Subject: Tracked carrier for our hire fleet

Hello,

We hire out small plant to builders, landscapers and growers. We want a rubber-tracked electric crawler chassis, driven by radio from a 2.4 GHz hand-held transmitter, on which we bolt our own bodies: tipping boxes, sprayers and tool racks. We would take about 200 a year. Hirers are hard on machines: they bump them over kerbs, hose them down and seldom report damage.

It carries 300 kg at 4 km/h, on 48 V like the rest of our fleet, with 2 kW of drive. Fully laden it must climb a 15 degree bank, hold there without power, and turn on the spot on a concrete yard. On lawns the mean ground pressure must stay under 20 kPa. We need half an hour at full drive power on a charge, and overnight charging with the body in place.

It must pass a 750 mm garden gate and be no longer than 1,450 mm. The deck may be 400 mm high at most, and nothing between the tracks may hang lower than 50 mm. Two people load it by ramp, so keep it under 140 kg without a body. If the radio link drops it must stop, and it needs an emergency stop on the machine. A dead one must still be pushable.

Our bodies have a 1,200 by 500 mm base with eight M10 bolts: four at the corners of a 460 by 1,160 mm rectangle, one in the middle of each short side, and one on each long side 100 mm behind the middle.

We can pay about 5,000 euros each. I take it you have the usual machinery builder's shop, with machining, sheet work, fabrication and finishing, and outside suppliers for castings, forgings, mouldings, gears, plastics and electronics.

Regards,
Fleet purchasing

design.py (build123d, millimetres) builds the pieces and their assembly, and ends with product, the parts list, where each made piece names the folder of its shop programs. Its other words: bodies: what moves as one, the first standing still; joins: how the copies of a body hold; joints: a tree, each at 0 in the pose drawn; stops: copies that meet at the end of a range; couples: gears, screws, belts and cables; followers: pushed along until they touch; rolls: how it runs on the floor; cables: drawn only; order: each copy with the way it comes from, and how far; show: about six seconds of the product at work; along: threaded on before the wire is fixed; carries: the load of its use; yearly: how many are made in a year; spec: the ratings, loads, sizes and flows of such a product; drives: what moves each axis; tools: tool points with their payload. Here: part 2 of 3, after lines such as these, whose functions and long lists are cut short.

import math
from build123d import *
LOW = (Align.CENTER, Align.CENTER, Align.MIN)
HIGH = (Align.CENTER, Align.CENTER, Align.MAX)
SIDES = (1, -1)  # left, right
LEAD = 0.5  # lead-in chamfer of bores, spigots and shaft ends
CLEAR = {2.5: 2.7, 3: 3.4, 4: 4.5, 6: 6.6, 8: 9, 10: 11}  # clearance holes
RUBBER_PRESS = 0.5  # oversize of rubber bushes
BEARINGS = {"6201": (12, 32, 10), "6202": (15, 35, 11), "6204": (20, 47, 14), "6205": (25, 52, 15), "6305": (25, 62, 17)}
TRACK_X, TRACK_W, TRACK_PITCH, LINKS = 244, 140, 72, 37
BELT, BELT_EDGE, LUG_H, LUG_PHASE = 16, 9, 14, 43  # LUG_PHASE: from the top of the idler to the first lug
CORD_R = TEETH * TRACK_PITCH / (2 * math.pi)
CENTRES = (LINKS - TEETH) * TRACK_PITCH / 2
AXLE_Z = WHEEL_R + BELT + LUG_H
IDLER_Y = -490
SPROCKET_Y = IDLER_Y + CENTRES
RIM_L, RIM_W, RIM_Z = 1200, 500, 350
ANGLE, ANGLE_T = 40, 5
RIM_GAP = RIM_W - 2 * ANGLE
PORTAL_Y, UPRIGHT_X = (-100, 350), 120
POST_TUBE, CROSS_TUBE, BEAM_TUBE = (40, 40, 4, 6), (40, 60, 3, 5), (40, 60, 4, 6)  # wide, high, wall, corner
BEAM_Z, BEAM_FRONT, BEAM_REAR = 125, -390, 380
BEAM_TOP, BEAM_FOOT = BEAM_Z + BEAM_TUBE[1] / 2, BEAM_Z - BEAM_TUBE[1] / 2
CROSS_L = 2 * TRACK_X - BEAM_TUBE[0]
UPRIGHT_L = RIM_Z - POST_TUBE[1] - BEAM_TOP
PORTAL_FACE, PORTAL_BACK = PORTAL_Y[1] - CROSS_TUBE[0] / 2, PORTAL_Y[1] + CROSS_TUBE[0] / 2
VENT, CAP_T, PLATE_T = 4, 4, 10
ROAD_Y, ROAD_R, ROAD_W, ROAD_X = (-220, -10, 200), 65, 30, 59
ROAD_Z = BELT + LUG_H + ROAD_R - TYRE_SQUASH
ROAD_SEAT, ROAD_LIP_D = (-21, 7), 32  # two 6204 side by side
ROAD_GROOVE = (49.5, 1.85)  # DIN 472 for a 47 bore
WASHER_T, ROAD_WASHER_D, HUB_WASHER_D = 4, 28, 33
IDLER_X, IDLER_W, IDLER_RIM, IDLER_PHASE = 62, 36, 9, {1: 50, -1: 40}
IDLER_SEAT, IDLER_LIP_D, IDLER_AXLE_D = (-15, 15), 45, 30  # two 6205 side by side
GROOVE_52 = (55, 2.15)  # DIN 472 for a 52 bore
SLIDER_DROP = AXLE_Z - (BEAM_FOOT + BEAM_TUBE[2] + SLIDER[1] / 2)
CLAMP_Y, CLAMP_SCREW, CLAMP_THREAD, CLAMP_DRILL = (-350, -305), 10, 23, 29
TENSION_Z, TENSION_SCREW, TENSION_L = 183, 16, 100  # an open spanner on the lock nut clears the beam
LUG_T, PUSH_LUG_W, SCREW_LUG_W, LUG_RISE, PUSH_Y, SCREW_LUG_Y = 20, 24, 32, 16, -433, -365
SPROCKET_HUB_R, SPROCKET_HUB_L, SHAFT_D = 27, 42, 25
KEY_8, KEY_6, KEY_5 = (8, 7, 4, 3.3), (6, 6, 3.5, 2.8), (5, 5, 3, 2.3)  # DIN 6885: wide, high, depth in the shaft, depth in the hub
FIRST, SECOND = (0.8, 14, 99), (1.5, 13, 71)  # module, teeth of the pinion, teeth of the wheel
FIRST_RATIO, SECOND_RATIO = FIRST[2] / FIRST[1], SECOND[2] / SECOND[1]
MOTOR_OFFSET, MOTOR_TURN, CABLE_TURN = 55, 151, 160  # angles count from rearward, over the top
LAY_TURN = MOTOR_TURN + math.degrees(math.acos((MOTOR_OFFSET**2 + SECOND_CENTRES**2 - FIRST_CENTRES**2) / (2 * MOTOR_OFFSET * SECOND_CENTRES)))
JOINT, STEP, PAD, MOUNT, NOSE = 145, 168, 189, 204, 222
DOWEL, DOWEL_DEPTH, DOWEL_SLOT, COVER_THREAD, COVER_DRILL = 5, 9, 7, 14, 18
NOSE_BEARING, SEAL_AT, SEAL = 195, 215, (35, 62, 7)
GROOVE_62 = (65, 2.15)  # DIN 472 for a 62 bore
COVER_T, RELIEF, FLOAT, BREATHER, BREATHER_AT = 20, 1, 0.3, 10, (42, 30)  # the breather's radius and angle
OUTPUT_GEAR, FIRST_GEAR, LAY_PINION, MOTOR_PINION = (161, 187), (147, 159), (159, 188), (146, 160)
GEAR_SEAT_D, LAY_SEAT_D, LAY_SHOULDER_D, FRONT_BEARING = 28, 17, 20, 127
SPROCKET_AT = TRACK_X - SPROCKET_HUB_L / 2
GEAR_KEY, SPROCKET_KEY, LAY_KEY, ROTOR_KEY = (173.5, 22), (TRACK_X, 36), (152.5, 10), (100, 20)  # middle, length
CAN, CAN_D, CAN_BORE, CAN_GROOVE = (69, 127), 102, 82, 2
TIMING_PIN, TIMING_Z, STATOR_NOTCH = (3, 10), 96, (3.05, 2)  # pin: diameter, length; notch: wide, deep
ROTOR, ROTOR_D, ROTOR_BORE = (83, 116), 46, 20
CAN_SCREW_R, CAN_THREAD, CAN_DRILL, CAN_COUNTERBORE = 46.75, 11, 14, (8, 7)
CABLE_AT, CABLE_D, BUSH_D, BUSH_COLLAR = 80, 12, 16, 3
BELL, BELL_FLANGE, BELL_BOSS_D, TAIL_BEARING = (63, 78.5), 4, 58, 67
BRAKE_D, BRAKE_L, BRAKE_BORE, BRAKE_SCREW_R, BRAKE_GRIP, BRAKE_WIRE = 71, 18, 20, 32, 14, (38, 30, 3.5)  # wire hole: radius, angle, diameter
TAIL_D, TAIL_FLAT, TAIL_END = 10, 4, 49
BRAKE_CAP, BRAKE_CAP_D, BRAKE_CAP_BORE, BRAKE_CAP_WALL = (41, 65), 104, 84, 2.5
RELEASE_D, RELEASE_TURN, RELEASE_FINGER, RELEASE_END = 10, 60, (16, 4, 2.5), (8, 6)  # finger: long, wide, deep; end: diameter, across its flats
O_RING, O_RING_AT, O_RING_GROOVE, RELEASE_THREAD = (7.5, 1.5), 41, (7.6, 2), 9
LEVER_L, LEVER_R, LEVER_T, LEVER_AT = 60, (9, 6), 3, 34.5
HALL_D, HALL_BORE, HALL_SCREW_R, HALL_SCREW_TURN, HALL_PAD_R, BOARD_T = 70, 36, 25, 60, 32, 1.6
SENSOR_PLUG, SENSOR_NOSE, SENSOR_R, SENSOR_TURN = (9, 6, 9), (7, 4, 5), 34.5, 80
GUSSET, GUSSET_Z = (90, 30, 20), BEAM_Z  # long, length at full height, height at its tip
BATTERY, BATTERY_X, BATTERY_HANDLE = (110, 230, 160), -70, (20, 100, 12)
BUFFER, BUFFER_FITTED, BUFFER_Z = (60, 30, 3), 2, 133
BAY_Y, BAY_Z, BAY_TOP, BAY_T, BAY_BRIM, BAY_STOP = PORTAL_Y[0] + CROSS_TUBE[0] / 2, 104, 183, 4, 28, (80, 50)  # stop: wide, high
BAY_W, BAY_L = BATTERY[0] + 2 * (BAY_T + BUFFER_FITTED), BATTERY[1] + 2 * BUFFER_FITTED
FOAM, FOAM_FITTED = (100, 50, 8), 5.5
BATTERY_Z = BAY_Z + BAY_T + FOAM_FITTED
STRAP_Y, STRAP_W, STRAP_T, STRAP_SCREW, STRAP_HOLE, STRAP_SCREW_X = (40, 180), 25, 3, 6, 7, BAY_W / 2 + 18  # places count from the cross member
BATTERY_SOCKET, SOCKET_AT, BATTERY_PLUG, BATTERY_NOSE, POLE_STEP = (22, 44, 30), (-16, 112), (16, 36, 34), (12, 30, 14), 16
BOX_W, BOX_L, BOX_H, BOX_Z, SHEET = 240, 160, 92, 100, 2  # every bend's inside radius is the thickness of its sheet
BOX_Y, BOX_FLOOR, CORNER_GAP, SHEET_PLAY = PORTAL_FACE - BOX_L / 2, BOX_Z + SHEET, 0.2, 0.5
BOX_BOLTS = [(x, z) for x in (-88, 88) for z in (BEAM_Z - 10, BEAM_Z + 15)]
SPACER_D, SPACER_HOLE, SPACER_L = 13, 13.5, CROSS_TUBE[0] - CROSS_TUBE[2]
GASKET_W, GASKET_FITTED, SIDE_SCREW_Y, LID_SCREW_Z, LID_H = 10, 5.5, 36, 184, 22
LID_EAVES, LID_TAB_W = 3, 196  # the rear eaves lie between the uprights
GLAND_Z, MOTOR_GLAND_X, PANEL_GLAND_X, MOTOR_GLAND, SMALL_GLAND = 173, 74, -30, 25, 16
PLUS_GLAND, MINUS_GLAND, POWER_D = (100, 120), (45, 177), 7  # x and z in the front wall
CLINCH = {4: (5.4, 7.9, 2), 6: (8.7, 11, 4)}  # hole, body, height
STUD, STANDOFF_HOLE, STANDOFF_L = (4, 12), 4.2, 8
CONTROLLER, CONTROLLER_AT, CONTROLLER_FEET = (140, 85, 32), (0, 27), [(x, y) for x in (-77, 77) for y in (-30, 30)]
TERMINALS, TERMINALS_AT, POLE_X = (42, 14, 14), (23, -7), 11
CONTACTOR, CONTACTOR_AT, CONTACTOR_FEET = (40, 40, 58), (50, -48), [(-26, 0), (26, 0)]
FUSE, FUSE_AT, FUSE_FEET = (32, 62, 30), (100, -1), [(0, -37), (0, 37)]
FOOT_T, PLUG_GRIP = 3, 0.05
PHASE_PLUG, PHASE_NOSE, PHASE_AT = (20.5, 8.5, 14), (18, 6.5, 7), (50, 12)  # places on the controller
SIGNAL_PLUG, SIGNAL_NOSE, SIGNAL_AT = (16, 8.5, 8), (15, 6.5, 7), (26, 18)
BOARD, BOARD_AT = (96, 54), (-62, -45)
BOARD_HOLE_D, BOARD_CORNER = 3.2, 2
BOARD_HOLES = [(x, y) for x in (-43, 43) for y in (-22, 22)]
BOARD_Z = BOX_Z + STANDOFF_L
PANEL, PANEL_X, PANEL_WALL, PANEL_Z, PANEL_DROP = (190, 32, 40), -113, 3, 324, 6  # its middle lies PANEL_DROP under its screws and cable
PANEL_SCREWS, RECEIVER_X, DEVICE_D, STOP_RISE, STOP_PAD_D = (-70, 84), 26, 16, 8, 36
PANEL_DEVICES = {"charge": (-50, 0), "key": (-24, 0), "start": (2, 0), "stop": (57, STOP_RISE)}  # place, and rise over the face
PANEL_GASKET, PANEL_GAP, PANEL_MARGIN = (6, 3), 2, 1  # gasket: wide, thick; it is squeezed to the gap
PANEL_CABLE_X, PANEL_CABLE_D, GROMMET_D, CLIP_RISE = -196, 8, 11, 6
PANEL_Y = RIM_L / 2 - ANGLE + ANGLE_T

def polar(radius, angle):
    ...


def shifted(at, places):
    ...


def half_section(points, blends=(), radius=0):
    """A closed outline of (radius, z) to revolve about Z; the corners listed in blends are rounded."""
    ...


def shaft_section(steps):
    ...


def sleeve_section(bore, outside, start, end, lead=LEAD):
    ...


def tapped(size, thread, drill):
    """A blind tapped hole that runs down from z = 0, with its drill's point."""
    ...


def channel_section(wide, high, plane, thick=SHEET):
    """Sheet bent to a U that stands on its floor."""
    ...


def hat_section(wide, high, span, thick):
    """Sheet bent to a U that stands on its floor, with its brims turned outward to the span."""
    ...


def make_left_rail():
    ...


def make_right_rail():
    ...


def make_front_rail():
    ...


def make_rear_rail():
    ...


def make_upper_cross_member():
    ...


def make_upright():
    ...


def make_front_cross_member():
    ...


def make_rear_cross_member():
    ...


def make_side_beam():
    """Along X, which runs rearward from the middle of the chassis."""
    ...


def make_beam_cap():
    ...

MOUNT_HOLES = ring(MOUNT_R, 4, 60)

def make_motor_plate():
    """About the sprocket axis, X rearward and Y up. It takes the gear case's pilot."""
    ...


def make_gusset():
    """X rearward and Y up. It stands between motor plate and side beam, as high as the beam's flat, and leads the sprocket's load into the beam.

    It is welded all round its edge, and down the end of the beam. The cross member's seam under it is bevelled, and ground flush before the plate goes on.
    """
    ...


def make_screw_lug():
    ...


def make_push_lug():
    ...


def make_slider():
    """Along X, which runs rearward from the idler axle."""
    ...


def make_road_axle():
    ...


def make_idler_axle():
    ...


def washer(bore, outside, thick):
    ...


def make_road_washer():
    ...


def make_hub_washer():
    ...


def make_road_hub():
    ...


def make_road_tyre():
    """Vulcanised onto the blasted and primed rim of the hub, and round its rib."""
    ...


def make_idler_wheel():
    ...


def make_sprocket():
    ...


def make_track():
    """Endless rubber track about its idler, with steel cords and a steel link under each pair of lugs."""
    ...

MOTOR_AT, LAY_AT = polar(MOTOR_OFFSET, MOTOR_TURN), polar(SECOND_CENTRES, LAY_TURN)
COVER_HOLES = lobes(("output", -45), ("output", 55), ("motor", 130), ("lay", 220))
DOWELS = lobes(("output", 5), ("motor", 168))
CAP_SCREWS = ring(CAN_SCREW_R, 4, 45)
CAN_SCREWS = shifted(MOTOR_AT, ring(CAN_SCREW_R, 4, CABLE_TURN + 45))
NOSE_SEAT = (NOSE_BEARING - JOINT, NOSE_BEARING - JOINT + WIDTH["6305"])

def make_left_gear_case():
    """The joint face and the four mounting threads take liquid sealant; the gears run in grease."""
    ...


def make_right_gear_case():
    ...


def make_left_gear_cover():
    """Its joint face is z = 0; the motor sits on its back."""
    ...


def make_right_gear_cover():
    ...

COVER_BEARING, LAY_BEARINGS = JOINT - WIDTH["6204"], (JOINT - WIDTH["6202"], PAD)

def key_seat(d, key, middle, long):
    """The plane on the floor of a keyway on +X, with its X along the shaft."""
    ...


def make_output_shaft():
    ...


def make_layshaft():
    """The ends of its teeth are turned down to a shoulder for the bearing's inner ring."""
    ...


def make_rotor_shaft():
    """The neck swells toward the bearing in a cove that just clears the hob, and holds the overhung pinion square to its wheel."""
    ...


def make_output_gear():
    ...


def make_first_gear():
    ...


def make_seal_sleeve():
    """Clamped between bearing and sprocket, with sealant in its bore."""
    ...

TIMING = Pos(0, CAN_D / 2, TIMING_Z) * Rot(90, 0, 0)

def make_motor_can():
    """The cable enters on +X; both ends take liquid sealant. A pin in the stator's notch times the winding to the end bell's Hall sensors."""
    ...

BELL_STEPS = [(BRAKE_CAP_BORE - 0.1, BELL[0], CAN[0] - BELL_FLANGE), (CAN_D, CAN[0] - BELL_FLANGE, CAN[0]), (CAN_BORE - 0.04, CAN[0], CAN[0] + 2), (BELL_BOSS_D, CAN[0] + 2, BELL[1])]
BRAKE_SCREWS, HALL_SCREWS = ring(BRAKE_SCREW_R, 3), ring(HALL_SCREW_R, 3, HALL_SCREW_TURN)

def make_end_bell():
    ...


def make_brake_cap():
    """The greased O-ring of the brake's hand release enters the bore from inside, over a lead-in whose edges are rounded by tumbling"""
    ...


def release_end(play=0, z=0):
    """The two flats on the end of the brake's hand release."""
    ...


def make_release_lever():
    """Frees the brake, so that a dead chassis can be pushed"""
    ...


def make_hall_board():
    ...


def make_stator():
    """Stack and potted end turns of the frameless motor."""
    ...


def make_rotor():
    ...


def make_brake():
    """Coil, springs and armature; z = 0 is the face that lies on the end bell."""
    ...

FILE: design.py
def make_brake_disc():
    with BuildPart() as disc:
        revolve(half_section([(0, -1), (9, -1), (9, -2.1), (26, -2.1), (26, -5.9), (9, -5.9), (9, -14), (0, -14)]), Axis.Z)
        with BuildSketch():
            Circle(TAIL_D / 2)
            with Locations((TAIL_FLAT + 0.02, 0)):
                Rectangle(TAIL_D, TAIL_D, align=(Align.MIN, Align.CENTER), mode=Mode.SUBTRACT)
        extrude(amount=-BRAKE_L, mode=Mode.SUBTRACT)
    return disc.part


def make_brake_release():
    """The brake's cam, which lifts the armature and clicks in at both ends of its swing, with its spindle."""
    (long, wide, deep), back, shoulder = RELEASE_FINGER, BELL[0] - BRAKE_L, LEVER_AT + LEVER_T
    groove = [O_RING_AT + way * O_RING_GROOVE[1] / 2 for way in (-1, 1)]
    steps = [(RELEASE_D - 0.1, shoulder, groove[0]), (O_RING_GROOVE[0], *groove), (RELEASE_D - 0.1, groove[1], back - 1), (BRAKE_BORE - 0.1, back - 1, back + deep)]
    with BuildPart() as release:
        revolve(half_section([(0, shoulder), *((d / 2, z) for d, *span in steps for z in span), (0, back + deep)]), Axis.Z)
        extrude(release_end(z=shoulder), LEAD - LEVER_T)
        with Locations((0, 0, back)):
            Box(long, wide, deep - 0.1, align=(Align.MAX, Align.CENTER, Align.MIN))
        with Locations(Pos(0, 0, LEVER_AT + LEAD) * Rot(180, 0, 0)):
            add(tapped(4, RELEASE_THREAD, RELEASE_THREAD + 1), mode=Mode.SUBTRACT)
    return release.part


def plug_nose(size, grip=0):
    """What goes into a socket, down from z = 0; one corner is cut off, so that it fits one way only."""
    wide, thick, long = size
    with BuildPart() as nose:
        with BuildSketch() as section:
            Rectangle(wide + grip, thick)
            chamfer(section.vertices().sort_by(Axis((0, 0, 0), (1, 1, 0)))[-1], min(wide, thick) / 3)
        extrude(amount=-long)
    return nose.part


def plug(body, nose):
    with BuildPart() as part:
        Box(*body, align=LOW)
        fillet(part.edges().filter_by(Axis.Z), min(body[:2]) / 4)
        add(plug_nose(nose, PLUG_GRIP))
    return part.part


def make_sensor_socket():
    """Takes the leads of Hall board and brake, so that the end bell unplugs from the motor's cable."""
    with BuildPart() as socket:
        Box(*SENSOR_PLUG, align=HIGH)
        add(plug_nose(SENSOR_NOSE), mode=Mode.SUBTRACT)
    return socket.part


def make_shaft_seal():
    bore, outside, wide = SEAL[0] / 2, (SEAL[1] + 0.3) / 2, SEAL[2]  # DIN 3760 oversize of the rubber rim
    with BuildPart() as seal:
        revolve(half_section([(outside, 0), (outside, wide), (bore + 0.5, wide), (bore + 1.5, wide - 2.5), (bore - 0.2, 2), (bore + 2.5, 1), (bore + 3.5, wide - 2), (outside - 2, wide - 2), (outside - 2, 0)]), Axis.Z)
    return seal.part


def bush(bore, d, long, collar):
    """A rubber bush whose collar stands on z = 0."""
    with BuildPart() as part:
        Cylinder((d + RUBBER_PRESS) / 2, long, align=HIGH)
        Cylinder(d / 2 + 2, collar, align=LOW)
        Hole(bore / 2)
    return part.part


def make_cable_bush():
    return bush(CABLE_D, BUSH_D, 8, BUSH_COLLAR)


def make_grommet():
    return bush(PANEL_CABLE_D, GROMMET_D, ANGLE_T + SHEET + 1, 2)


# ---------------------------------------------------------------- battery: its tray lies about the middle of its front edge

BAY_SPAN, BAY_WALLS = BAY_W + 2 * BAY_BRIM, BAY_L - 2 * BAY_T
BAY_HAT = (BAY_W, BAY_TOP - BAY_Z, BAY_SPAN, BAY_T)
STRAP_HAT = (BATTERY[0] + 2 * (BUFFER_FITTED + STRAP_T), BATTERY_Z + BATTERY[2] + STRAP_T - BAY_TOP, BAY_SPAN, STRAP_T)
STRAP_SCREWS = [(s * STRAP_SCREW_X, y) for y in STRAP_Y for s in SIDES]
BATTERY_MOUTH = Pos(BATTERY[0] / 2 + BATTERY_SOCKET[0] / 2, *SOCKET_AT) * Rot(-90, 0, 0)


def make_battery_tray():
    """Skid plate and cradle: its walls, its stop and the cross member shut the battery in, through foam buffers."""
    with BuildPart() as tray:
        extrude(channel_section(2 * (BAY_L + BAY_T), BAY_STOP[1], Plane.YZ, BAY_T), BAY_STOP[0] / 2, both=True)
        split(bisect_by=Plane.ZX)
        extrude(hat_section(*BAY_HAT), BAY_WALLS, dir=(0, 1, 0))
        with Locations(STRAP_SCREWS):
            Hole(CLINCH[STRAP_SCREW][0] / 2)
    return tray.part


def make_battery_strap():
    """Drawn lying on its top. Its screws draw the battery down into the pads, until its feet meet the tray."""
    with BuildPart() as strap:
        extrude(hat_section(*STRAP_HAT), STRAP_W / 2, both=True)
        with Locations([(s * STRAP_SCREW_X, 0) for s in SIDES]):
            Hole(STRAP_HOLE / 2)
    return strap.part


def foam_pad(size):
    """At its free thickness."""
    with BuildPart() as pad:
        with BuildSketch():
            RectangleRounded(*size[:2], 5)
        extrude(amount=size[2])
    return pad.part


def make_battery_pad():
    return foam_pad(FOAM)


def make_battery_buffer():
    return foam_pad(BUFFER)


def make_battery():
    """Two layers of 39 upright 21700 cells and the BMS in a sealed case, with a webbing handle."""
    wide, long, high = BATTERY_HANDLE
    with BuildPart() as battery:
        Box(*BATTERY, align=LOW)
        fillet(battery.edges(), 5)
        with BuildSketch(Plane.YZ.offset(-wide / 2)):
            with Locations((sum(STRAP_Y) / 2 - BAY_L / 2, BATTERY[2])):
                SlotOverall(long, 2 * high)
                SlotOverall(long - 4, 2 * high - 4, mode=Mode.SUBTRACT)
        extrude(amount=wide)
        with Locations(BATTERY_MOUTH):
            Box(*BATTERY_SOCKET, align=HIGH)
            add(plug_nose(BATTERY_NOSE), mode=Mode.SUBTRACT)
    return battery.part


# ---------------------------------------------------------------- electrics: pieces of the box lie about the middle of its floor

REAR_GLANDS = [(s * MOTOR_GLAND_X, GLAND_Z, MOTOR_GLAND) for s in SIDES] + [(PANEL_GLAND_X, GLAND_Z, SMALL_GLAND)]
FRONT_GLANDS = [(*at, SMALL_GLAND) for at in (PLUS_GLAND, MINUS_GLAND)]
TRAY_END_HOLES = [(1, x, z, CLEAR[8]) for x, z in BOX_BOLTS] + [(end, x, z, d + 0.5) for end, glands in ((1, REAR_GLANDS), (-1, FRONT_GLANDS)) for x, z, d in glands]
SIDE_SCREWS = [(way * SIDE_SCREW_Y, LID_SCREW_Z) for way in SIDES]
LID_W = BOX_W + 2 * (SHEET + SHEET_PLAY)
LID_Z, LID_ENDS = BOX_Z + BOX_H + GASKET_FITTED + SHEET, (0.5 - BOX_L / 2, BOX_L / 2 + LID_EAVES)
FEET = shifted(CONTROLLER_AT, CONTROLLER_FEET) + shifted(CONTACTOR_AT, CONTACTOR_FEET) + shifted(FUSE_AT, FUSE_FEET)
STANDOFFS = shifted(BOARD_AT, BOARD_HOLES)
PHASE_SOCKETS, SIGNAL_SOCKETS = ([(s * x, y, CONTROLLER[2]) for s in SIDES] for x, y in (PHASE_AT, SIGNAL_AT))


def make_box_tray():
    """Its floor is the controller's heat sink. Its four bolts go in with sealant."""
    bend, inner = 2 * SHEET, SHEET + CORNER_GAP  # the corners are TIG-welded watertight; drawn without their beads
    with BuildPart() as tray:
        extrude(channel_section(BOX_W, BOX_H, Plane.XZ), BOX_L / 2 - bend, both=True)
        extrude(channel_section(BOX_L, BOX_H, Plane.YZ), BOX_W / 2 - bend, both=True)
        with Locations([(s * (BOX_W - SHEET) / 2, 0, bend) for s in SIDES]):
            Box(SHEET, BOX_L - 2 * inner, BOX_H - bend, align=LOW)
        with Locations([(0, s * (BOX_L - SHEET) / 2, bend) for s in SIDES]):
            Box(BOX_W - 2 * inner, SHEET, BOX_H - bend, align=LOW)
        for end, x, z, d in TRAY_END_HOLES:
            with Locations(Pos(x, end * BOX_L / 2, z - BOX_Z) * Rot(-90 * end, 0, 0)):
                Hole(d / 2, SHEET)
        with Locations([Pos(0, y, z - BOX_Z) * Rot(0, 90, 0) for y, z in SIDE_SCREWS]):
            Hole(CLINCH[4][0] / 2)
        for places, d in ((FEET, STUD[0]), (STANDOFFS, STANDOFF_HOLE)):
            with Locations(places):
                Hole(d / 2)
    return tray.part


def lid_outline(wide):
    with BuildSketch() as outline:
        with Locations((0, sum(LID_ENDS) / 2)):
            Rectangle(wide, LID_ENDS[1] - LID_ENDS[0])
        Rectangle(LID_TAB_W, BOX_L + 2 * LID_EAVES)
    return outline.sketch


def make_lid_gasket():
    """Closed-cell foam at its free thickness; the rim of the tray presses into it."""
    with BuildPart() as gasket:
        with BuildSketch():
            add(lid_outline(BOX_W))
            RectangleRounded(BOX_W - 2 * GASKET_W, BOX_L + 2 * (LID_EAVES - GASKET_W), 3, mode=Mode.SUBTRACT)
        extrude(amount=FOAM[2])
    return gasket.part


def make_box_lid():
    """Drawn lying on its top."""
    with BuildPart() as lid:
        extrude(Pos(0, sum(LID_ENDS) / 2, 0) * channel_section(LID_W, LID_H, Plane.XZ), (LID_ENDS[1] - LID_ENDS[0]) / 2, both=True)
        extrude(lid_outline(LID_TAB_W), SHEET)
        with Locations([Pos(0, way * SIDE_SCREW_Y, LID_Z - LID_SCREW_Z) * Rot(0, 90, 0) for way in SIDES]):
            Hole(CLEAR[4] / 2)
    return lid.part


def make_spacer_tube():
    """Keeps a bolt of the box from crushing the cross member."""
    return washer(CLEAR[8], SPACER_D, SPACER_L)


def make_power_board():
    with BuildPart() as board:
        with BuildSketch():
            RectangleRounded(*BOARD, BOARD_CORNER)
        extrude(amount=BOARD_T)
        with Locations(BOARD_HOLES):
            Hole(BOARD_HOLE_D / 2)
    return board.part


PANEL_BOSSES, PANEL_ENTRY = [(x, -PANEL_DROP) for x in PANEL_SCREWS], (PANEL_CABLE_X - PANEL_X, -PANEL_DROP)


def panel_outline(grown=0):
    with BuildSketch() as outline:
        RectangleRounded(PANEL[0] + 2 * grown, PANEL[2] + 2 * grown, max(4 + grown, 2))
    return outline.sketch


def make_panel_housing():
    """Its rim, z = 0, presses into the gasket until the two bosses meet the back. The stop button stands highest, on a pad."""
    deep, (stop_x, rise) = PANEL[1], PANEL_DEVICES["stop"]
    with BuildPart() as housing:
        for wall, mode in ((0, Mode.ADD), (PANEL_WALL, Mode.SUBTRACT)):
            extrude(panel_outline(-wall), deep - wall, mode=mode)
            with Locations((stop_x, 0)):
                Cylinder(STOP_PAD_D / 2 - wall, deep + rise - wall, align=LOW, mode=mode)
        with Locations([(*at, deep) for at in PANEL_BOSSES]):
            Cylinder(5, deep + PANEL_GAP, align=HIGH)
            CounterBoreHole(CLEAR[4] / 2, 4, 1)
        with Locations([(x, 0) for x, _ in PANEL_DEVICES.values()]):
            Hole(DEVICE_D / 2 + 0.2)
    return housing.part


def make_panel_back():
    """Closes the housing, which is higher than the rail's leg."""
    with BuildPart() as back:
        extrude(panel_outline(PANEL_MARGIN), SHEET)
        for places, d in ((PANEL_BOSSES, CLEAR[4]), ([PANEL_ENTRY], GROMMET_D)):
            with Locations(places):
                Hole(d / 2)
    return back.part


def make_panel_gasket():
    """Closed-cell foam at its free thickness."""
    wide, thick = PANEL_GASKET
    with BuildPart() as gasket:
        extrude(panel_outline(PANEL_MARGIN), thick)
        extrude(panel_outline(PANEL_MARGIN - wide), thick, mode=Mode.SUBTRACT)
    return gasket.part


def footed(size, feet):
    """A case on a base plate with screw holes."""
    wide, long = (max(size[k], 2 * max(at[k] for at in feet) + 10) for k in (0, 1))
    with BuildPart() as unit:
        Box(*size, align=LOW)
        fillet(unit.edges().filter_by(Axis.Z), 2)
        with BuildSketch():
            RectangleRounded(wide, long, 2)
        extrude(amount=FOOT_T)
        with Locations(feet):
            Hole(CLEAR[4] / 2)
    return unit.part


def make_controller():
    """Its sockets and terminals are on top. The motors' plugs pass through their gland's nut and hole, so that a gear motor comes off with its cable."""
    with BuildPart() as unit:
        add(footed(CONTROLLER, CONTROLLER_FEET))
        with Locations((*TERMINALS_AT, CONTROLLER[2])):
            Box(*TERMINALS, align=LOW)
        for places, nose in ((PHASE_SOCKETS, PHASE_NOSE), (SIGNAL_SOCKETS, SIGNAL_NOSE)):
            with Locations(places):
                add(plug_nose(nose), mode=Mode.SUBTRACT)
    return unit.part


def make_contactor():
    return footed(CONTACTOR, CONTACTOR_FEET)


def make_main_fuse():
    return footed(FUSE, FUSE_FEET)


def make_receiver():
    with BuildPart() as receiver:
        Box(22, 30, 12, align=HIGH)
        fillet(receiver.edges().filter_by(Axis.Z), 2)
    return receiver.part


def panel_device(head, deep):
    """A 16 mm panel device; head: its outline in front of the panel."""
    with BuildPart() as device:
        revolve(half_section([(0, -deep), (7.3, -deep), (7.3, -10), (DEVICE_D / 2, -10), (DEVICE_D / 2, 0), *head]), Axis.Z)
    return device.part


def make_stop_button():
    return panel_device([(10, 0), (10, 7), (7, 7), (7, 11), (20, 12), (20, 17), (15, 20), (0, 21)], 27)


def make_start_button():
    return panel_device([(9.5, 0), (9.5, 3), (7, 3), (7, 2), (0, 2)], 24)


def make_key_switch():
    with BuildPart() as switch:
        add(panel_device([(9.5, 0), (9.5, 3), (8, 4), (0, 4)], 24))
        with Locations((0, 0, 4)):
            Box(2, 16, 18, align=LOW)
    return switch.part


def make_charge_socket():
    return panel_device([(10, 0), (10, 11), (8.5, 12), (0, 12)], 16)


# ---------------------------------------------------------------- standard parts


def hexagon(flats, high):
    with BuildPart() as part:
        with BuildSketch():
            RegularPolygon(flats / 2, 6, major_radius=False)
        extrude(amount=high)
        corner, edge = flats / math.sqrt(3) + 0.01, flats * 0.05
        revolve(half_section([(0, 0), (flats / 2, 0), (corner, edge), (corner, high - edge), (flats / 2, high), (0, high)]), Axis.Z, mode=Mode.INTERSECT)
    return part.part


def hex_bolt(d, long):
    with BuildPart() as bolt:
        add(hexagon(*{8: (13, 5.3), 10: (16, 6.4), 16: (24, 10)}[d]))
        Cylinder(d / 2, long, align=HIGH)
    return bolt.part


def socket_screw(d, long, head_d, head_h, key, dome=0):
    with BuildPart() as screw:
        Cylinder(head_d / 2, head_h, align=LOW)
        if dome:
            fillet(screw.edges().sort_by(Axis.Z)[-1], dome)
        Cylinder(d / 2, long, align=HIGH)
        with BuildSketch(Plane.XY.offset(head_h)):
            RegularPolygon(key / 2, 6, major_radius=False)
        extrude(amount=-0.55 * head_h, mode=Mode.SUBTRACT)
    return screw.part


def nut(d, flats, high):
    with BuildPart() as part:
        add(hexagon(flats, high))
        Hole(d / 2)
    return part.part


def nylon_nut(d, flats, high, collar):
    with BuildPart() as part:
        add(hexagon(flats, high))
        with Locations((0, 0, high)):
            Cone(0.47 * flats, 0.4 * flats, collar, align=LOW)
        Hole(d / 2)
    return part.part


def bearing_ring(name, outer):
    bore, outside, wide = BEARINGS[name]
    race = bore + 0.32 * (outside - bore)
    with BuildPart() as part:
        revolve(sleeve_section(race + 0.6, outside, 0, wide, 0.3) if outer else sleeve_section(bore, race, 0, wide, 0.3), Axis.Z)
    return part.part


def circlip(groove, thick):
    with BuildPart() as clip:
        with BuildSketch():
            Circle(groove[0] / 2)
            with Locations((1, 0)):
                Circle(groove[0] / 2 - 3.6, mode=Mode.SUBTRACT)
            Rectangle(groove[0], 14, align=(Align.MIN, Align.CENTER), mode=Mode.SUBTRACT)
        extrude(amount=thick)
    return clip.part


def parallel_key(key, long):
    with BuildPart() as part:
        with BuildSketch():
            SlotOverall(long, key[0])
        extrude(amount=key[1])
    return part.part


def dowel_pin(d, long):
    with BuildPart() as pin:
        revolve(shaft_section([(d, 0, long)]), Axis.Z)
    return pin.part


def clinch_nut(d):
    hole, body, high = CLINCH[d]
    with BuildPart() as part:
        Cylinder(body / 2, high, align=LOW)
        Cylinder(hole / 2, 0.9, align=HIGH)
        Hole(d / 2)
    return part.part


def clinch_stud(d, long):
    with BuildPart() as stud:
        Cylinder(d / 2, long, align=LOW)
        chamfer(stud.edges().sort_by(Axis.Z)[-1], LEAD)
    return stud.part


def o_ring(bore, cord):
    with BuildPart() as part:
        Torus((bore + cord) / 2, cord / 2)
    return part.part


def make_breather():
    with BuildPart() as breather:
        add(hexagon(14, 6))
        Cylinder(6, 10, align=LOW)
        Cylinder(BREATHER / 2, 8, align=HIGH)
    return breather.part


def gland(d, flats, long, cable):
    with BuildPart() as part:
        add(hexagon(flats, 3.5))
        revolve(half_section([(0, -8), (d / 2, -8), (d / 2, 5.5), (flats / 2 + 1, 5.5), (flats / 2 + 1, long - 5), (d / 2 - 0.5, long), (0, long)]), Axis.Z)
        Hole(cable / 2)
    return part.part


def make_cable_clip():
    """Self-adhesive; the cable runs along Y."""
    with BuildPart() as clip:
        Box(20, 16, 1.5, align=LOW)
        with Locations(Pos(0, 0, CLIP_RISE) * Rot(90, 0, 0)):
            Cylinder(PANEL_CABLE_D / 2 + 1.5, 8)
            Hole(PANEL_CABLE_D / 2)
    return clip.part


# ---------------------------------------------------------------- places


def place(origin, x, z):
    return Plane(origin, x_dir=x, z_dir=z).location


def up(z):
    return Pos(0, 0, z)


FLIP = Rot(180, 0, 0)
REARWARD, UPWARD = (0, 1, 0), (0, 0, 1)
WHEELS = [(s, y, way) for s in SIDES for y in ROAD_Y for way in (-s, s)]  # side, place, the way its face looks
ROAD = [place((s * TRACK_X + way * ROAD_X, y, ROAD_Z), REARWARD, (way, 0, 0)) * Rot(0, 0, 15) for s, y, way in WHEELS]
PAIRS = [(s, way) for s in SIDES for way in (-s, s)]
IDLERS = [place((s * TRACK_X + way * IDLER_X, IDLER_Y, AXLE_Z), REARWARD, (way, 0, 0)) * Rot(0, 0, way * IDLER_PHASE[s]) for s, way in PAIRS]
CASES = [place((0, SPROCKET_Y, AXLE_Z), REARWARD, (s, 0, 0)) for s in SIDES]
# A sprocket tooth stands in a hole of the track, and each pinion's teeth in the gaps of its wheel.
SPROCKET_PHASE = 90 - math.degrees((LUG_PHASE + TRACK_PITCH / 2 - CENTRES) % TRACK_PITCH / CORD_R)
FIRST_LINE = math.degrees(math.atan2(MOTOR_AT[1] - LAY_AT[1], MOTOR_AT[0] - LAY_AT[0]))
LAY_PHASE = LAY_TURN + 180 + 180 / SECOND[1] - SECOND_RATIO * (SPROCKET_PHASE - LAY_TURN)
ROTOR_PHASE = FIRST_LINE + 180 + 180 / FIRST[1] - FIRST_RATIO * (LAY_PHASE - FIRST_LINE)


def in_cases(places, turn=0):
    """Places that are given for the left gear motor, on both sides."""
    return [case * Pos(x, s * y) * Rot(0, 0, s * turn) for case, s in zip(CASES, SIDES) for x, y in places]


OUTPUTS, LAYS = in_cases([(0, 0)], SPROCKET_PHASE), in_cases([LAY_AT], LAY_PHASE)
ROTORS, MOTORS = in_cases([MOTOR_AT], ROTOR_PHASE), in_cases([MOTOR_AT], CABLE_TURN)
BOX = Pos(0, BOX_Y, 0)
BAY = Pos(BATTERY_X, BAY_Y, 0)
BUFFERS = [BAY * place((s * (BAY_W / 2 - BAY_T), y, BUFFER_Z), REARWARD, (-s, 0, 0)) for s in SIDES for y in STRAP_Y] + [BAY * place((0, y, BUFFER_Z), (1, 0, 0), (0, way, 0)) for y, way in ((BAY_L, -1), (0, 1))]
BATTERY_PLACE, CONTROLLER_PLACE = BAY * Pos(0, BAY_L / 2, BATTERY_Z), BOX * Pos(*CONTROLLER_AT, BOX_FLOOR)
PANEL_BACK = place((PANEL_X, PANEL_Y, PANEL_Z - PANEL_DROP), (1, 0, 0), REARWARD)
PANEL_PLACE = PANEL_BACK * up(SHEET + PANEL_GAP)
DEVICES = {name: PANEL_PLACE * Pos(x, 0, PANEL[1] + rise) for name, (x, rise) in PANEL_DEVICES.items()}
GLANDS = [place((x, BOX_Y + end * BOX_L / 2, z), (1, 0, 0), (0, end, 0)) for end, glands in ((1, REAR_GLANDS), (-1, FRONT_GLANDS)) for x, z, _ in glands]
WEB_TOP = BELL_STEPS[2][2]
SENSOR_MOUTH = Rot(0, 0, SENSOR_TURN) * Pos(SENSOR_R, 0, WEB_TOP + SENSOR_PLUG[1] / 2) * Rot(-90, 0, 0)
CLIP_X, CLIP_Y = -158, (440, 510)
CLIPS = [place((CLIP_X, PORTAL_BACK, PANEL_Z), UPWARD, REARWARD), *[place((-RIM_GAP / 2, y, PANEL_Z), UPWARD, (1, 0, 0)) for y in CLIP_Y]]


def on_wall(x, y, z, way):
    return BOX * place((x, y, z), REARWARD, (way, 0, 0))


if __name__ == "__main__":
    inner = {name: bearing_ring(name, False) for name in BEARINGS}
    outer = {name: bearing_ring(name, True) for name in BEARINGS}
    upper_cross_member, upright, side_beam, beam_cap = make_upper_cross_member(), make_upright(), make_side_beam(), make_beam_cap()
    motor_plate, gusset, screw_lug, push_lug, slider = make_motor_plate(), make_gusset(), make_screw_lug(), make_push_lug(), make_slider()
    road_axle, road_hub, road_tyre, road_washer = make_road_axle(), make_road_hub(), make_road_tyre(), make_road_washer()
    idler_axle, idler_wheel, hub_washer, sprocket, track = make_idler_axle(), make_idler_wheel(), make_hub_washer(), make_sprocket(), make_track()
    output_shaft, output_gear = make_output_shaft(), make_output_gear()
    layshaft, first_gear, rotor_shaft, seal_sleeve, shaft_seal = make_layshaft(), make_first_gear(), make_rotor_shaft(), make_seal_sleeve(), make_shaft_seal()
    motor_can, end_bell, brake_cap, hall_board, cable_bush = make_motor_can(), make_end_bell(), make_brake_cap(), make_hall_board(), make_cable_bush()
    stator, rotor, brake, brake_disc, brake_release, release_lever = make_stator(), make_rotor(), make_brake(), make_brake_disc(), make_brake_release(), make_release_lever()
    sensor_socket, sensor_plug, motor_plug, signal_plug = make_sensor_socket(), plug(SENSOR_PLUG, SENSOR_NOSE), plug(PHASE_PLUG, PHASE_NOSE), plug(SIGNAL_PLUG, SIGNAL_NOSE)
    battery_pad, battery_buffer, battery_strap = make_battery_pad(), make_battery_buffer(), make_battery_strap()
    spacer_tube, cable_clip, breather = make_spacer_tube(), make_cable_clip(), make_breather()
    clip_47, clip_52, clip_62, release_seal = circlip(ROAD_GROOVE, 1.75), circlip(GROOVE_52, 2), circlip(GROOVE_62, 2), o_ring(*O_RING)
    dowel, timing_pin, clinch_4, clinch_6, stud = dowel_pin(DOWEL, 16), dowel_pin(*TIMING_PIN), clinch_nut(4), clinch_nut(STRAP_SCREW), clinch_stud(*STUD)
    gear_key, sprocket_key, lay_key = parallel_key(KEY_8, GEAR_KEY[1]), parallel_key(KEY_8, SPROCKET_KEY[1]), parallel_key(KEY_5, LAY_KEY[1])
    rotor_key = parallel_key(KEY_6, ROTOR_KEY[1])
    m8x20, m8x25, m8x60, m10x25, m16 = hex_bolt(8, 20), hex_bolt(8, 25), hex_bolt(8, 60), hex_bolt(10, 25), hex_bolt(TENSION_SCREW, TENSION_L)
    washer_4, washer_8, washer_10, standoff = washer(4.3, 9, 0.8), washer(8.4, 16, 1.6), washer(10.5, 20, 2), washer(3, STANDOFF_HOLE, STANDOFF_L)
    nut_4, nut_8, nut_16, m6x16 = nylon_nut(4, 7, 3.2, 1.8), nylon_nut(8, 13, 6.8, 2.4), nut(16, 24, 14.8), socket_screw(STRAP_SCREW, 16, 10, 6, 5)
    m6x30, m4x20, m4x40, m3x20 = socket_screw(6, 30, 10, 6, 5), socket_screw(4, 20, 7, 4, 3), socket_screw(4, 40, 7, 4, 3), socket_screw(3, 20, 5.5, 3, 2.5)
    m4x8, m4x10, m4x35 = (socket_screw(4, long, 7.6, 2.2, 2.5, 1.9) for long in (8, 10, 35))
    m3x6, m25x6 = socket_screw(3, 6, 5.6, 2.4, 2, 1.2), socket_screw(2.5, 6, 5, 2.1, 1.5, 1)
    motor_gland, gland_nut, panel_nut = gland(MOTOR_GLAND, 29, 30, CABLE_D), nut(MOTOR_GLAND, 30, 6), nut(DEVICE_D, 19, 4)
    battery_gland, small_gland_nut = gland(SMALL_GLAND, 19, 25, POWER_D), nut(SMALL_GLAND, 19, 5)

    assembly = Compound(children=[
        place((RIM_GAP / 2, 0, RIM_Z), (0, 1, 0), (0, 0, -1)) * make_left_rail(),  # Left rail-1
        place((-RIM_GAP / 2, 0, RIM_Z), (0, -1, 0), (0, 0, -1)) * make_right_rail(),  # Right rail-1
        place((0, ANGLE - RIM_L / 2, RIM_Z), (1, 0, 0), (0, 0, -1)) * make_front_rail(),  # Front rail-1
        place((0, RIM_L / 2 - ANGLE, RIM_Z), (-1, 0, 0), (0, 0, -1)) * make_rear_rail(),  # Rear rail-1
        *[Pos(0, y, RIM_Z - POST_TUBE[1] / 2) * upper_cross_member for y in PORTAL_Y],  # Upper cross member
        *[place((s * UPRIGHT_X, y, BEAM_TOP + UPRIGHT_L / 2), UPWARD, (0, -1, 0)) * upright for y in PORTAL_Y for s in SIDES],  # Upright
        Pos(0, PORTAL_Y[0], BEAM_Z) * make_front_cross_member(),  # Front cross member-1
        Pos(0, PORTAL_Y[1], BEAM_Z) * make_rear_cross_member(),  # Rear cross member-1
        *[place((s * TRACK_X, 0, BEAM_Z), REARWARD, UPWARD) * side_beam for s in SIDES],  # Side beam

        *[place((s * TRACK_X, BEAM_REAR, BEAM_Z), (1, 0, 0), REARWARD) * beam_cap for s in SIDES],  # Beam cap
        *[place((s * (MOUNT + PLATE_T / 2) - PLATE_T / 2, SPROCKET_Y, AXLE_Z), REARWARD, (1, 0, 0)) * motor_plate for s in SIDES],  # Motor plate
        *[place((s * (CROSS_L - PLATE_T) / 2, PORTAL_BACK, GUSSET_Z), REARWARD, (1, 0, 0)) * gusset for s in SIDES],  # Gusset
        *[place((s * TRACK_X, SCREW_LUG_Y, TENSION_Z), (1, 0, 0), (0, -1, 0)) * screw_lug for s in SIDES],  # Screw lug
        *[place((s * TRACK_X, y, ROAD_Z), REARWARD, (1, 0, 0)) * road_axle for s in SIDES for y in ROAD_Y],  # Road axle
        *[place((s * TRACK_X, IDLER_Y, AXLE_Z - SLIDER_DROP), REARWARD, UPWARD) * slider for s in SIDES],  # Slider
        *[place((s * TRACK_X, PUSH_Y, TENSION_Z), (1, 0, 0), (0, -1, 0)) * push_lug for s in SIDES],  # Push lug
        *[place((s * TRACK_X, IDLER_Y, AXLE_Z), REARWARD, (1, 0, 0)) * idler_axle for s in SIDES],  # Idler axle
        *[place((s * TRACK_X, PUSH_Y + TENSION_L, TENSION_Z), (1, 0, 0), REARWARD) * m16 for s in SIDES],  # Tension screw
        *[place((s * TRACK_X, SCREW_LUG_Y, TENSION_Z), (1, 0, 0), REARWARD) * nut_16 for s in SIDES],  # Lock nut
        *[Pos(s * TRACK_X, y, BEAM_FOOT) * FLIP * washer_10 for s in SIDES for y in CLAMP_Y],  # Clamp washer
        *[Pos(s * TRACK_X, y, BEAM_FOOT - 2) * FLIP * m10x25 for s in SIDES for y in CLAMP_Y],  # Clamp screw
        *[at * road_hub for at in ROAD],  # Road hub
        *[at * road_tyre for at in ROAD],  # Road tyre
        *[at * up(z) * inner["6204"] for at in ROAD for z in (ROAD_SEAT[0], sum(ROAD_SEAT) / 2)],  # Road bearing inner
        *[at * up(z) * outer["6204"] for at in ROAD for z in (ROAD_SEAT[0], sum(ROAD_SEAT) / 2)],  # Road bearing outer
        *[at * up(ROAD_SEAT[0]) * FLIP * clip_47 for at in ROAD],  # Road circlip
        *[at * up(ROAD_SEAT[1]) * road_washer for at in ROAD],  # Road washer
        *[at * up(ROAD_SEAT[1] + WASHER_T) * m8x20 for at in ROAD],  # Road screw
        *[at * idler_wheel for at in IDLERS],  # Idler wheel
        *[at * up(z) * inner["6205"] for at in IDLERS for z in (IDLER_SEAT[0], sum(IDLER_SEAT) / 2)],  # Idler bearing inner
        *[at * up(z) * outer["6205"] for at in IDLERS for z in (IDLER_SEAT[0], sum(IDLER_SEAT) / 2)],  # Idler bearing outer
        *[at * up(IDLER_SEAT[1]) * clip_52 for at in IDLERS],  # Idler circlip
        *[at * hub_washer for at in [a * up(IDLER_SEAT[1]) for a in IDLERS] + [a * up(SPROCKET_AT + SPROCKET_HUB_L) for a in OUTPUTS]],  # Hub washer
        *[at * up(WASHER_T) * m8x20 for at in [a * up(IDLER_SEAT[1]) for a in IDLERS] + [a * up(SPROCKET_AT + SPROCKET_HUB_L) for a in OUTPUTS]],  # Hub screw
        *[Pos(s * TRACK_X, IDLER_Y, AXLE_Z) * track for s in SIDES],  # Track
        *[at * up(TRACK_X) * sprocket for at in OUTPUTS],  # Sprocket
        *[at * key_seat(SHAFT_D, KEY_8, *SPROCKET_KEY).location * sprocket_key for at in OUTPUTS],  # Sprocket key
        CASES[0] * up(JOINT) * make_left_gear_case(),  # Left gear case-1
        CASES[1] * up(JOINT) * make_right_gear_case(),  # Right gear case-1
        CASES[0] * up(JOINT) * make_left_gear_cover(),  # Left gear cover-1
        CASES[1] * up(JOINT) * make_right_gear_cover(),  # Right gear cover-1
        *[at * up(JOINT - 8) * dowel for at in in_cases(DOWELS)],  # Dowel
        *[at * up(JOINT - COVER_T) * FLIP * m6x30 for at in in_cases(COVER_HOLES)],  # Cover screw
        *[at * up(JOINT - COVER_T) * FLIP * breather for at in in_cases([polar(*BREATHER_AT)])],  # Breather
        *[at * up(MOUNT + PLATE_T) * washer_8 for at in in_cases(MOUNT_HOLES)],  # Mount washer
        *[at * up(MOUNT + PLATE_T + 1.6) * m8x25 for at in in_cases(MOUNT_HOLES)],  # Mount screw
        *[at * output_shaft for at in OUTPUTS],  # Output shaft
        *[at * up(OUTPUT_GEAR[0]) * output_gear for at in OUTPUTS],  # Output gear
        *[at * key_seat(GEAR_SEAT_D, KEY_8, *GEAR_KEY).location * gear_key for at in OUTPUTS],  # Output key
        *[at * up(NOSE_BEARING) * inner["6305"] for at in CASES],  # Nose bearing inner
        *[at * up(NOSE_BEARING) * outer["6305"] for at in CASES],  # Nose bearing outer
        *[at * up(JOINT + NOSE_SEAT[1]) * clip_62 for at in CASES],  # Nose circlip
        *[at * up(JOINT + NOSE_SEAT[1]) * seal_sleeve for at in CASES],  # Seal sleeve
        *[at * up(SEAL_AT) * shaft_seal for at in CASES],  # Shaft seal
        *[at * up(COVER_BEARING) * inner["6204"] for at in CASES],  # Cover bearing inner
        *[at * up(COVER_BEARING) * outer["6204"] for at in CASES],  # Cover bearing outer
        *[at * layshaft for at in LAYS],  # Layshaft
        *[at * up(FIRST_GEAR[0]) * first_gear for at in LAYS],  # First gear
        *[at * key_seat(LAY_SEAT_D, KEY_5, *LAY_KEY).location * lay_key for at in LAYS],  # Layshaft key
        *[at * up(z) * inner["6202"] for at in LAYS for z in LAY_BEARINGS],  # Layshaft bearing inner
        *[at * up(z) * outer["6202"] for at in LAYS for z in LAY_BEARINGS],  # Layshaft bearing outer
        *[at * rotor_shaft for at in ROTORS],  # Rotor shaft
        *[at * rotor for at in ROTORS],  # Rotor
        *[at * key_seat(ROTOR_BORE, KEY_6, *ROTOR_KEY).location * rotor_key for at in ROTORS],  # Rotor key
        *[at * up(FRONT_BEARING) * inner["6202"] for at in MOTORS],  # Pinion bearing inner
        *[at * up(FRONT_BEARING) * outer["6202"] for at in MOTORS],  # Pinion bearing outer
        *[at * up(TAIL_BEARING + FLOAT) * inner["6201"] for at in MOTORS],  # Tail bearing inner
        *[at * up(TAIL_BEARING + FLOAT) * outer["6201"] for at in MOTORS],  # Tail bearing outer
        *[at * motor_can for at in MOTORS],  # Motor can
        *[at * stator for at in MOTORS],  # Stator
        *[at * TIMING * timing_pin for at in MOTORS],  # Timing pin
        *[at * up(JOINT - CAN_COUNTERBORE[1]) * m4x20 for at in in_cases(CAN_SCREWS)],  # Can screw
        *[at * end_bell for at in MOTORS],  # End bell
        *[at * up(BELL[1]) * hall_board for at in MOTORS],  # Hall board
        *[at * Pos(*p, BELL[1] + BOARD_T) * m25x6 for at in MOTORS for p in HALL_SCREWS],  # Hall screw
        *[at * SENSOR_MOUTH * sensor_socket for at in MOTORS],  # Sensor socket
        *[at * SENSOR_MOUTH * sensor_plug for at in MOTORS],  # Sensor plug
        *[at * up(BELL[0]) * brake for at in MOTORS],  # Brake
        *[at * up(BELL[0]) * brake_disc for at in ROTORS],  # Brake disc
        *[at * brake_release for at in MOTORS],  # Brake release
        *[at * up(O_RING_AT) * release_seal for at in MOTORS],  # Release seal
        *[at * up(LEVER_AT) * release_lever for at in MOTORS],  # Release lever
        *[at * up(LEVER_AT) * FLIP * washer_4 for at in MOTORS],  # Lever washer
        *[at * up(LEVER_AT - 0.8) * FLIP * m4x8 for at in MOTORS],  # Lever screw
        *[at * Pos(*p, BELL[0] - BRAKE_GRIP) * FLIP * m3x20 for at in MOTORS for p in BRAKE_SCREWS],  # Brake screw
        *[at * brake_cap for at in MOTORS],  # Brake cap
        *[at * Pos(*p, BRAKE_CAP[0]) * FLIP * m4x35 for at in MOTORS for p in CAP_SCREWS],  # Cap screw
        *[at * Pos(CAN_D / 2, 0, CABLE_AT) * Rot(0, 90, 0) * cable_bush for at in MOTORS],  # Cable bush
        BOX * up(BOX_Z) * make_box_tray(),  # Box tray-1
        *[place((x, PORTAL_FACE - SHEET - 1.6, z), (1, 0, 0), (0, -1, 0)) * m8x60 for x, z in BOX_BOLTS],  # Box bolt
        *[place((x, PORTAL_BACK - SPACER_L, z), (1, 0, 0), REARWARD) * spacer_tube for x, z in BOX_BOLTS],  # Spacer tube
        *[place((x, y, z), (1, 0, 0), REARWARD) * washer_8 for y in (PORTAL_FACE - SHEET - 1.6, PORTAL_BACK) for x, z in BOX_BOLTS],  # Box washer
        *[place((x, PORTAL_BACK + 1.6, z), (1, 0, 0), REARWARD) * nut_8 for x, z in BOX_BOLTS],  # Box nut
        BAY * up(BAY_Z) * make_battery_tray(),  # Battery tray-1
        *[BAY * Pos(*p, BAY_TOP - BAY_T) * FLIP * clinch_6 for p in STRAP_SCREWS],  # Strap nut
        *[BAY * Pos(0, y, BAY_Z + BAY_T) * battery_pad for y in STRAP_Y],  # Battery pad
        *[at * battery_buffer for at in BUFFERS],  # Battery buffer
        BATTERY_PLACE * make_battery(),  # Battery-1
        *[BAY * Pos(0, y, BATTERY_Z + BATTERY[2] + STRAP_T) * FLIP * battery_strap for y in STRAP_Y],  # Battery strap
        *[BAY * Pos(*p, BAY_TOP + STRAP_T) * m6x16 for p in STRAP_SCREWS],  # Strap screw
        BATTERY_PLACE * BATTERY_MOUTH * plug(BATTERY_PLUG, BATTERY_NOSE),  # Battery plug-1
        *[on_wall(s * (BOX_W / 2 - SHEET), y, z, -s) * clinch_4 for s in SIDES for y, z in SIDE_SCREWS],  # Clinch nut
        *[BOX * Pos(*p, BOX_Z) * stud for p in FEET],  # Foot stud
        CONTROLLER_PLACE * make_controller(),  # Controller-1
        BOX * Pos(*CONTACTOR_AT, BOX_FLOOR) * make_contactor(),  # Contactor-1
        BOX * Pos(*FUSE_AT, BOX_FLOOR) * make_main_fuse(),  # Main fuse-1
        *[BOX * Pos(*p, BOX_FLOOR + FOOT_T) * nut_4 for p in FEET],  # Foot nut
        *[CONTROLLER_PLACE * Pos(*p) * motor_plug for p in PHASE_SOCKETS],  # Motor plug
        *[CONTROLLER_PLACE * Pos(*p) * signal_plug for p in SIGNAL_SOCKETS],  # Signal plug
        *[BOX * Pos(*p, BOX_Z) * standoff for p in STANDOFFS],  # Standoff
        BOX * Pos(*BOARD_AT, BOARD_Z) * make_power_board(),  # Power board-1
        *[BOX * Pos(*p, BOARD_Z + BOARD_T) * m3x6 for p in STANDOFFS],  # Board screw
        *[at * motor_gland for at in GLANDS[:2]],  # Motor gland
        *[at * up(-SHEET) * FLIP * gland_nut for at in GLANDS[:2]],  # Motor gland nut
        GLANDS[2] * gland(SMALL_GLAND, 19, 25, PANEL_CABLE_D),  # Panel gland-1
        GLANDS[2] * up(-SHEET) * FLIP * small_gland_nut,  # Panel gland nut-1
        *[at * battery_gland for at in GLANDS[3:]],  # Battery gland
        *[at * up(-SHEET) * FLIP * small_gland_nut for at in GLANDS[3:]],  # Battery gland nut
        BOX * up(LID_Z) * FLIP * make_box_lid(),  # Box lid-1
        BOX * up(LID_Z - SHEET) * FLIP * make_lid_gasket(),  # Lid gasket-1
        *[on_wall(s * LID_W / 2, y, z, s) * m4x10 for s in SIDES for y, z in SIDE_SCREWS],  # Lid screw
        PANEL_BACK * make_panel_back(),  # Panel back-1
        PANEL_BACK * up(SHEET) * make_panel_gasket(),  # Panel gasket-1
        PANEL_PLACE * make_panel_housing(),  # Panel housing-1
        *[PANEL_PLACE * Pos(*p, PANEL[1] - 1) * m4x40 for p in PANEL_BOSSES],  # Panel screw
        DEVICES["stop"] * make_stop_button(),  # Stop button-1
        DEVICES["start"] * make_start_button(),  # Start button-1
        DEVICES["key"] * make_key_switch(),  # Key switch-1
        DEVICES["charge"] * make_charge_socket(),  # Charge socket-1
        *[at * up(-PANEL_WALL) * FLIP * panel_nut for at in DEVICES.values()],  # Panel nut
        PANEL_PLACE * Pos(RECEIVER_X, 0, PANEL[1] - PANEL_WALL) * make_receiver(),  # Receiver-1
        place((PANEL_CABLE_X, PANEL_Y - ANGLE_T, PANEL_Z), (1, 0, 0), (0, -1, 0)) * make_grommet(),  # Grommet-1
        *[at * cable_clip for at in CLIPS],  # Cable clip
    ])


# ---------------------------------------------------------------- the product

NAMES = dict(zip(SIDES, ("left", "right")))
HOUSINGS = {s: (f"{side.title()} gear case-1", f"{side.title()} gear cover-1") for s, side in NAMES.items()}
BLACK, ZINC, STEEL = "black paint", "zinc steel", "steel"
S235, S355, GEAR_STEEL, ALUMINIUM, IRON = "mild steel S235", "structural steel S355", "case-hardening steel 16MnCr5", "aluminium 6061-T6", "ductile iron"


def made(name, material, finish, *threads):
    return {name: {"folder": name.lower().replace(" ", "_"), "material": material, "finish": finish, **({"threads": list(threads)} if threads else {})}}


def bought(name, what, finish=None, **more):
    return {name: {"bought": what, **({"finish": finish} if finish else {}), **more}}


def bearing(name, size):
    return bought(f"{name} inner", f"BEARING {size}") | bought(f"{name} outer", f"BEARING {size}", "blackened steel")


def thread(male, d, pitch, start, end):
    return [{"male": male, "d": d, "pitch": pitch, "from": [0, 0, start], "to": [0, 0, end]}]


def each(name, count, group=1):
    """The copies of a piece that belong to one side or wheel, which has count of them."""
    return [f"{name}-{(group - 1) * count + k + 1}" for k in range(count)]


def rings(name, k):
    return [f"{name} inner-{k}", f"{name} outer-{k}"]


def point(at, *xyz):
    return list((at * Pos(*xyz)).position)


def put(copies, way=None, travel=40, **more):
    return {"put": [copies] if isinstance(copies, str) else copies, **({"from": list(way), "travel": travel} if way else {}), **more}


MOTOR = "frameless brushless motor 48 V 1000 W, 8 poles, 4000 rpm, 2.4 Nm rated (S2 60 min), 5 Nm peak, 85 x 26, with winding thermistor"
BRAKE = "spring-applied brake 48 V 10 W, 4 Nm, 71 x 18, with detented rotary hand release and its interlock switch"
NOSE_6305 = "ball bearing 6305-2RS 25 x 62 x 17"
# Screws in tapped holes take medium-strength threadlocker. The black ones are black zinc-plated against rain; "blackened steel" is their look
pieces = {}
for name in ("Left rail", "Right rail", "Front rail", "Rear rail"):  # S355, since the rim overhangs the front portal with its share of the payload
    pieces |= made(name, S355, BLACK)
for name in ("Upper cross member", "Upright", "Front cross member", "Rear cross member", "Side beam", "Beam cap", "Motor plate", "Gusset", "Screw lug", "Slider", "Push lug", "Battery tray", "Battery strap"):
    pieces |= made(name, S235, BLACK)
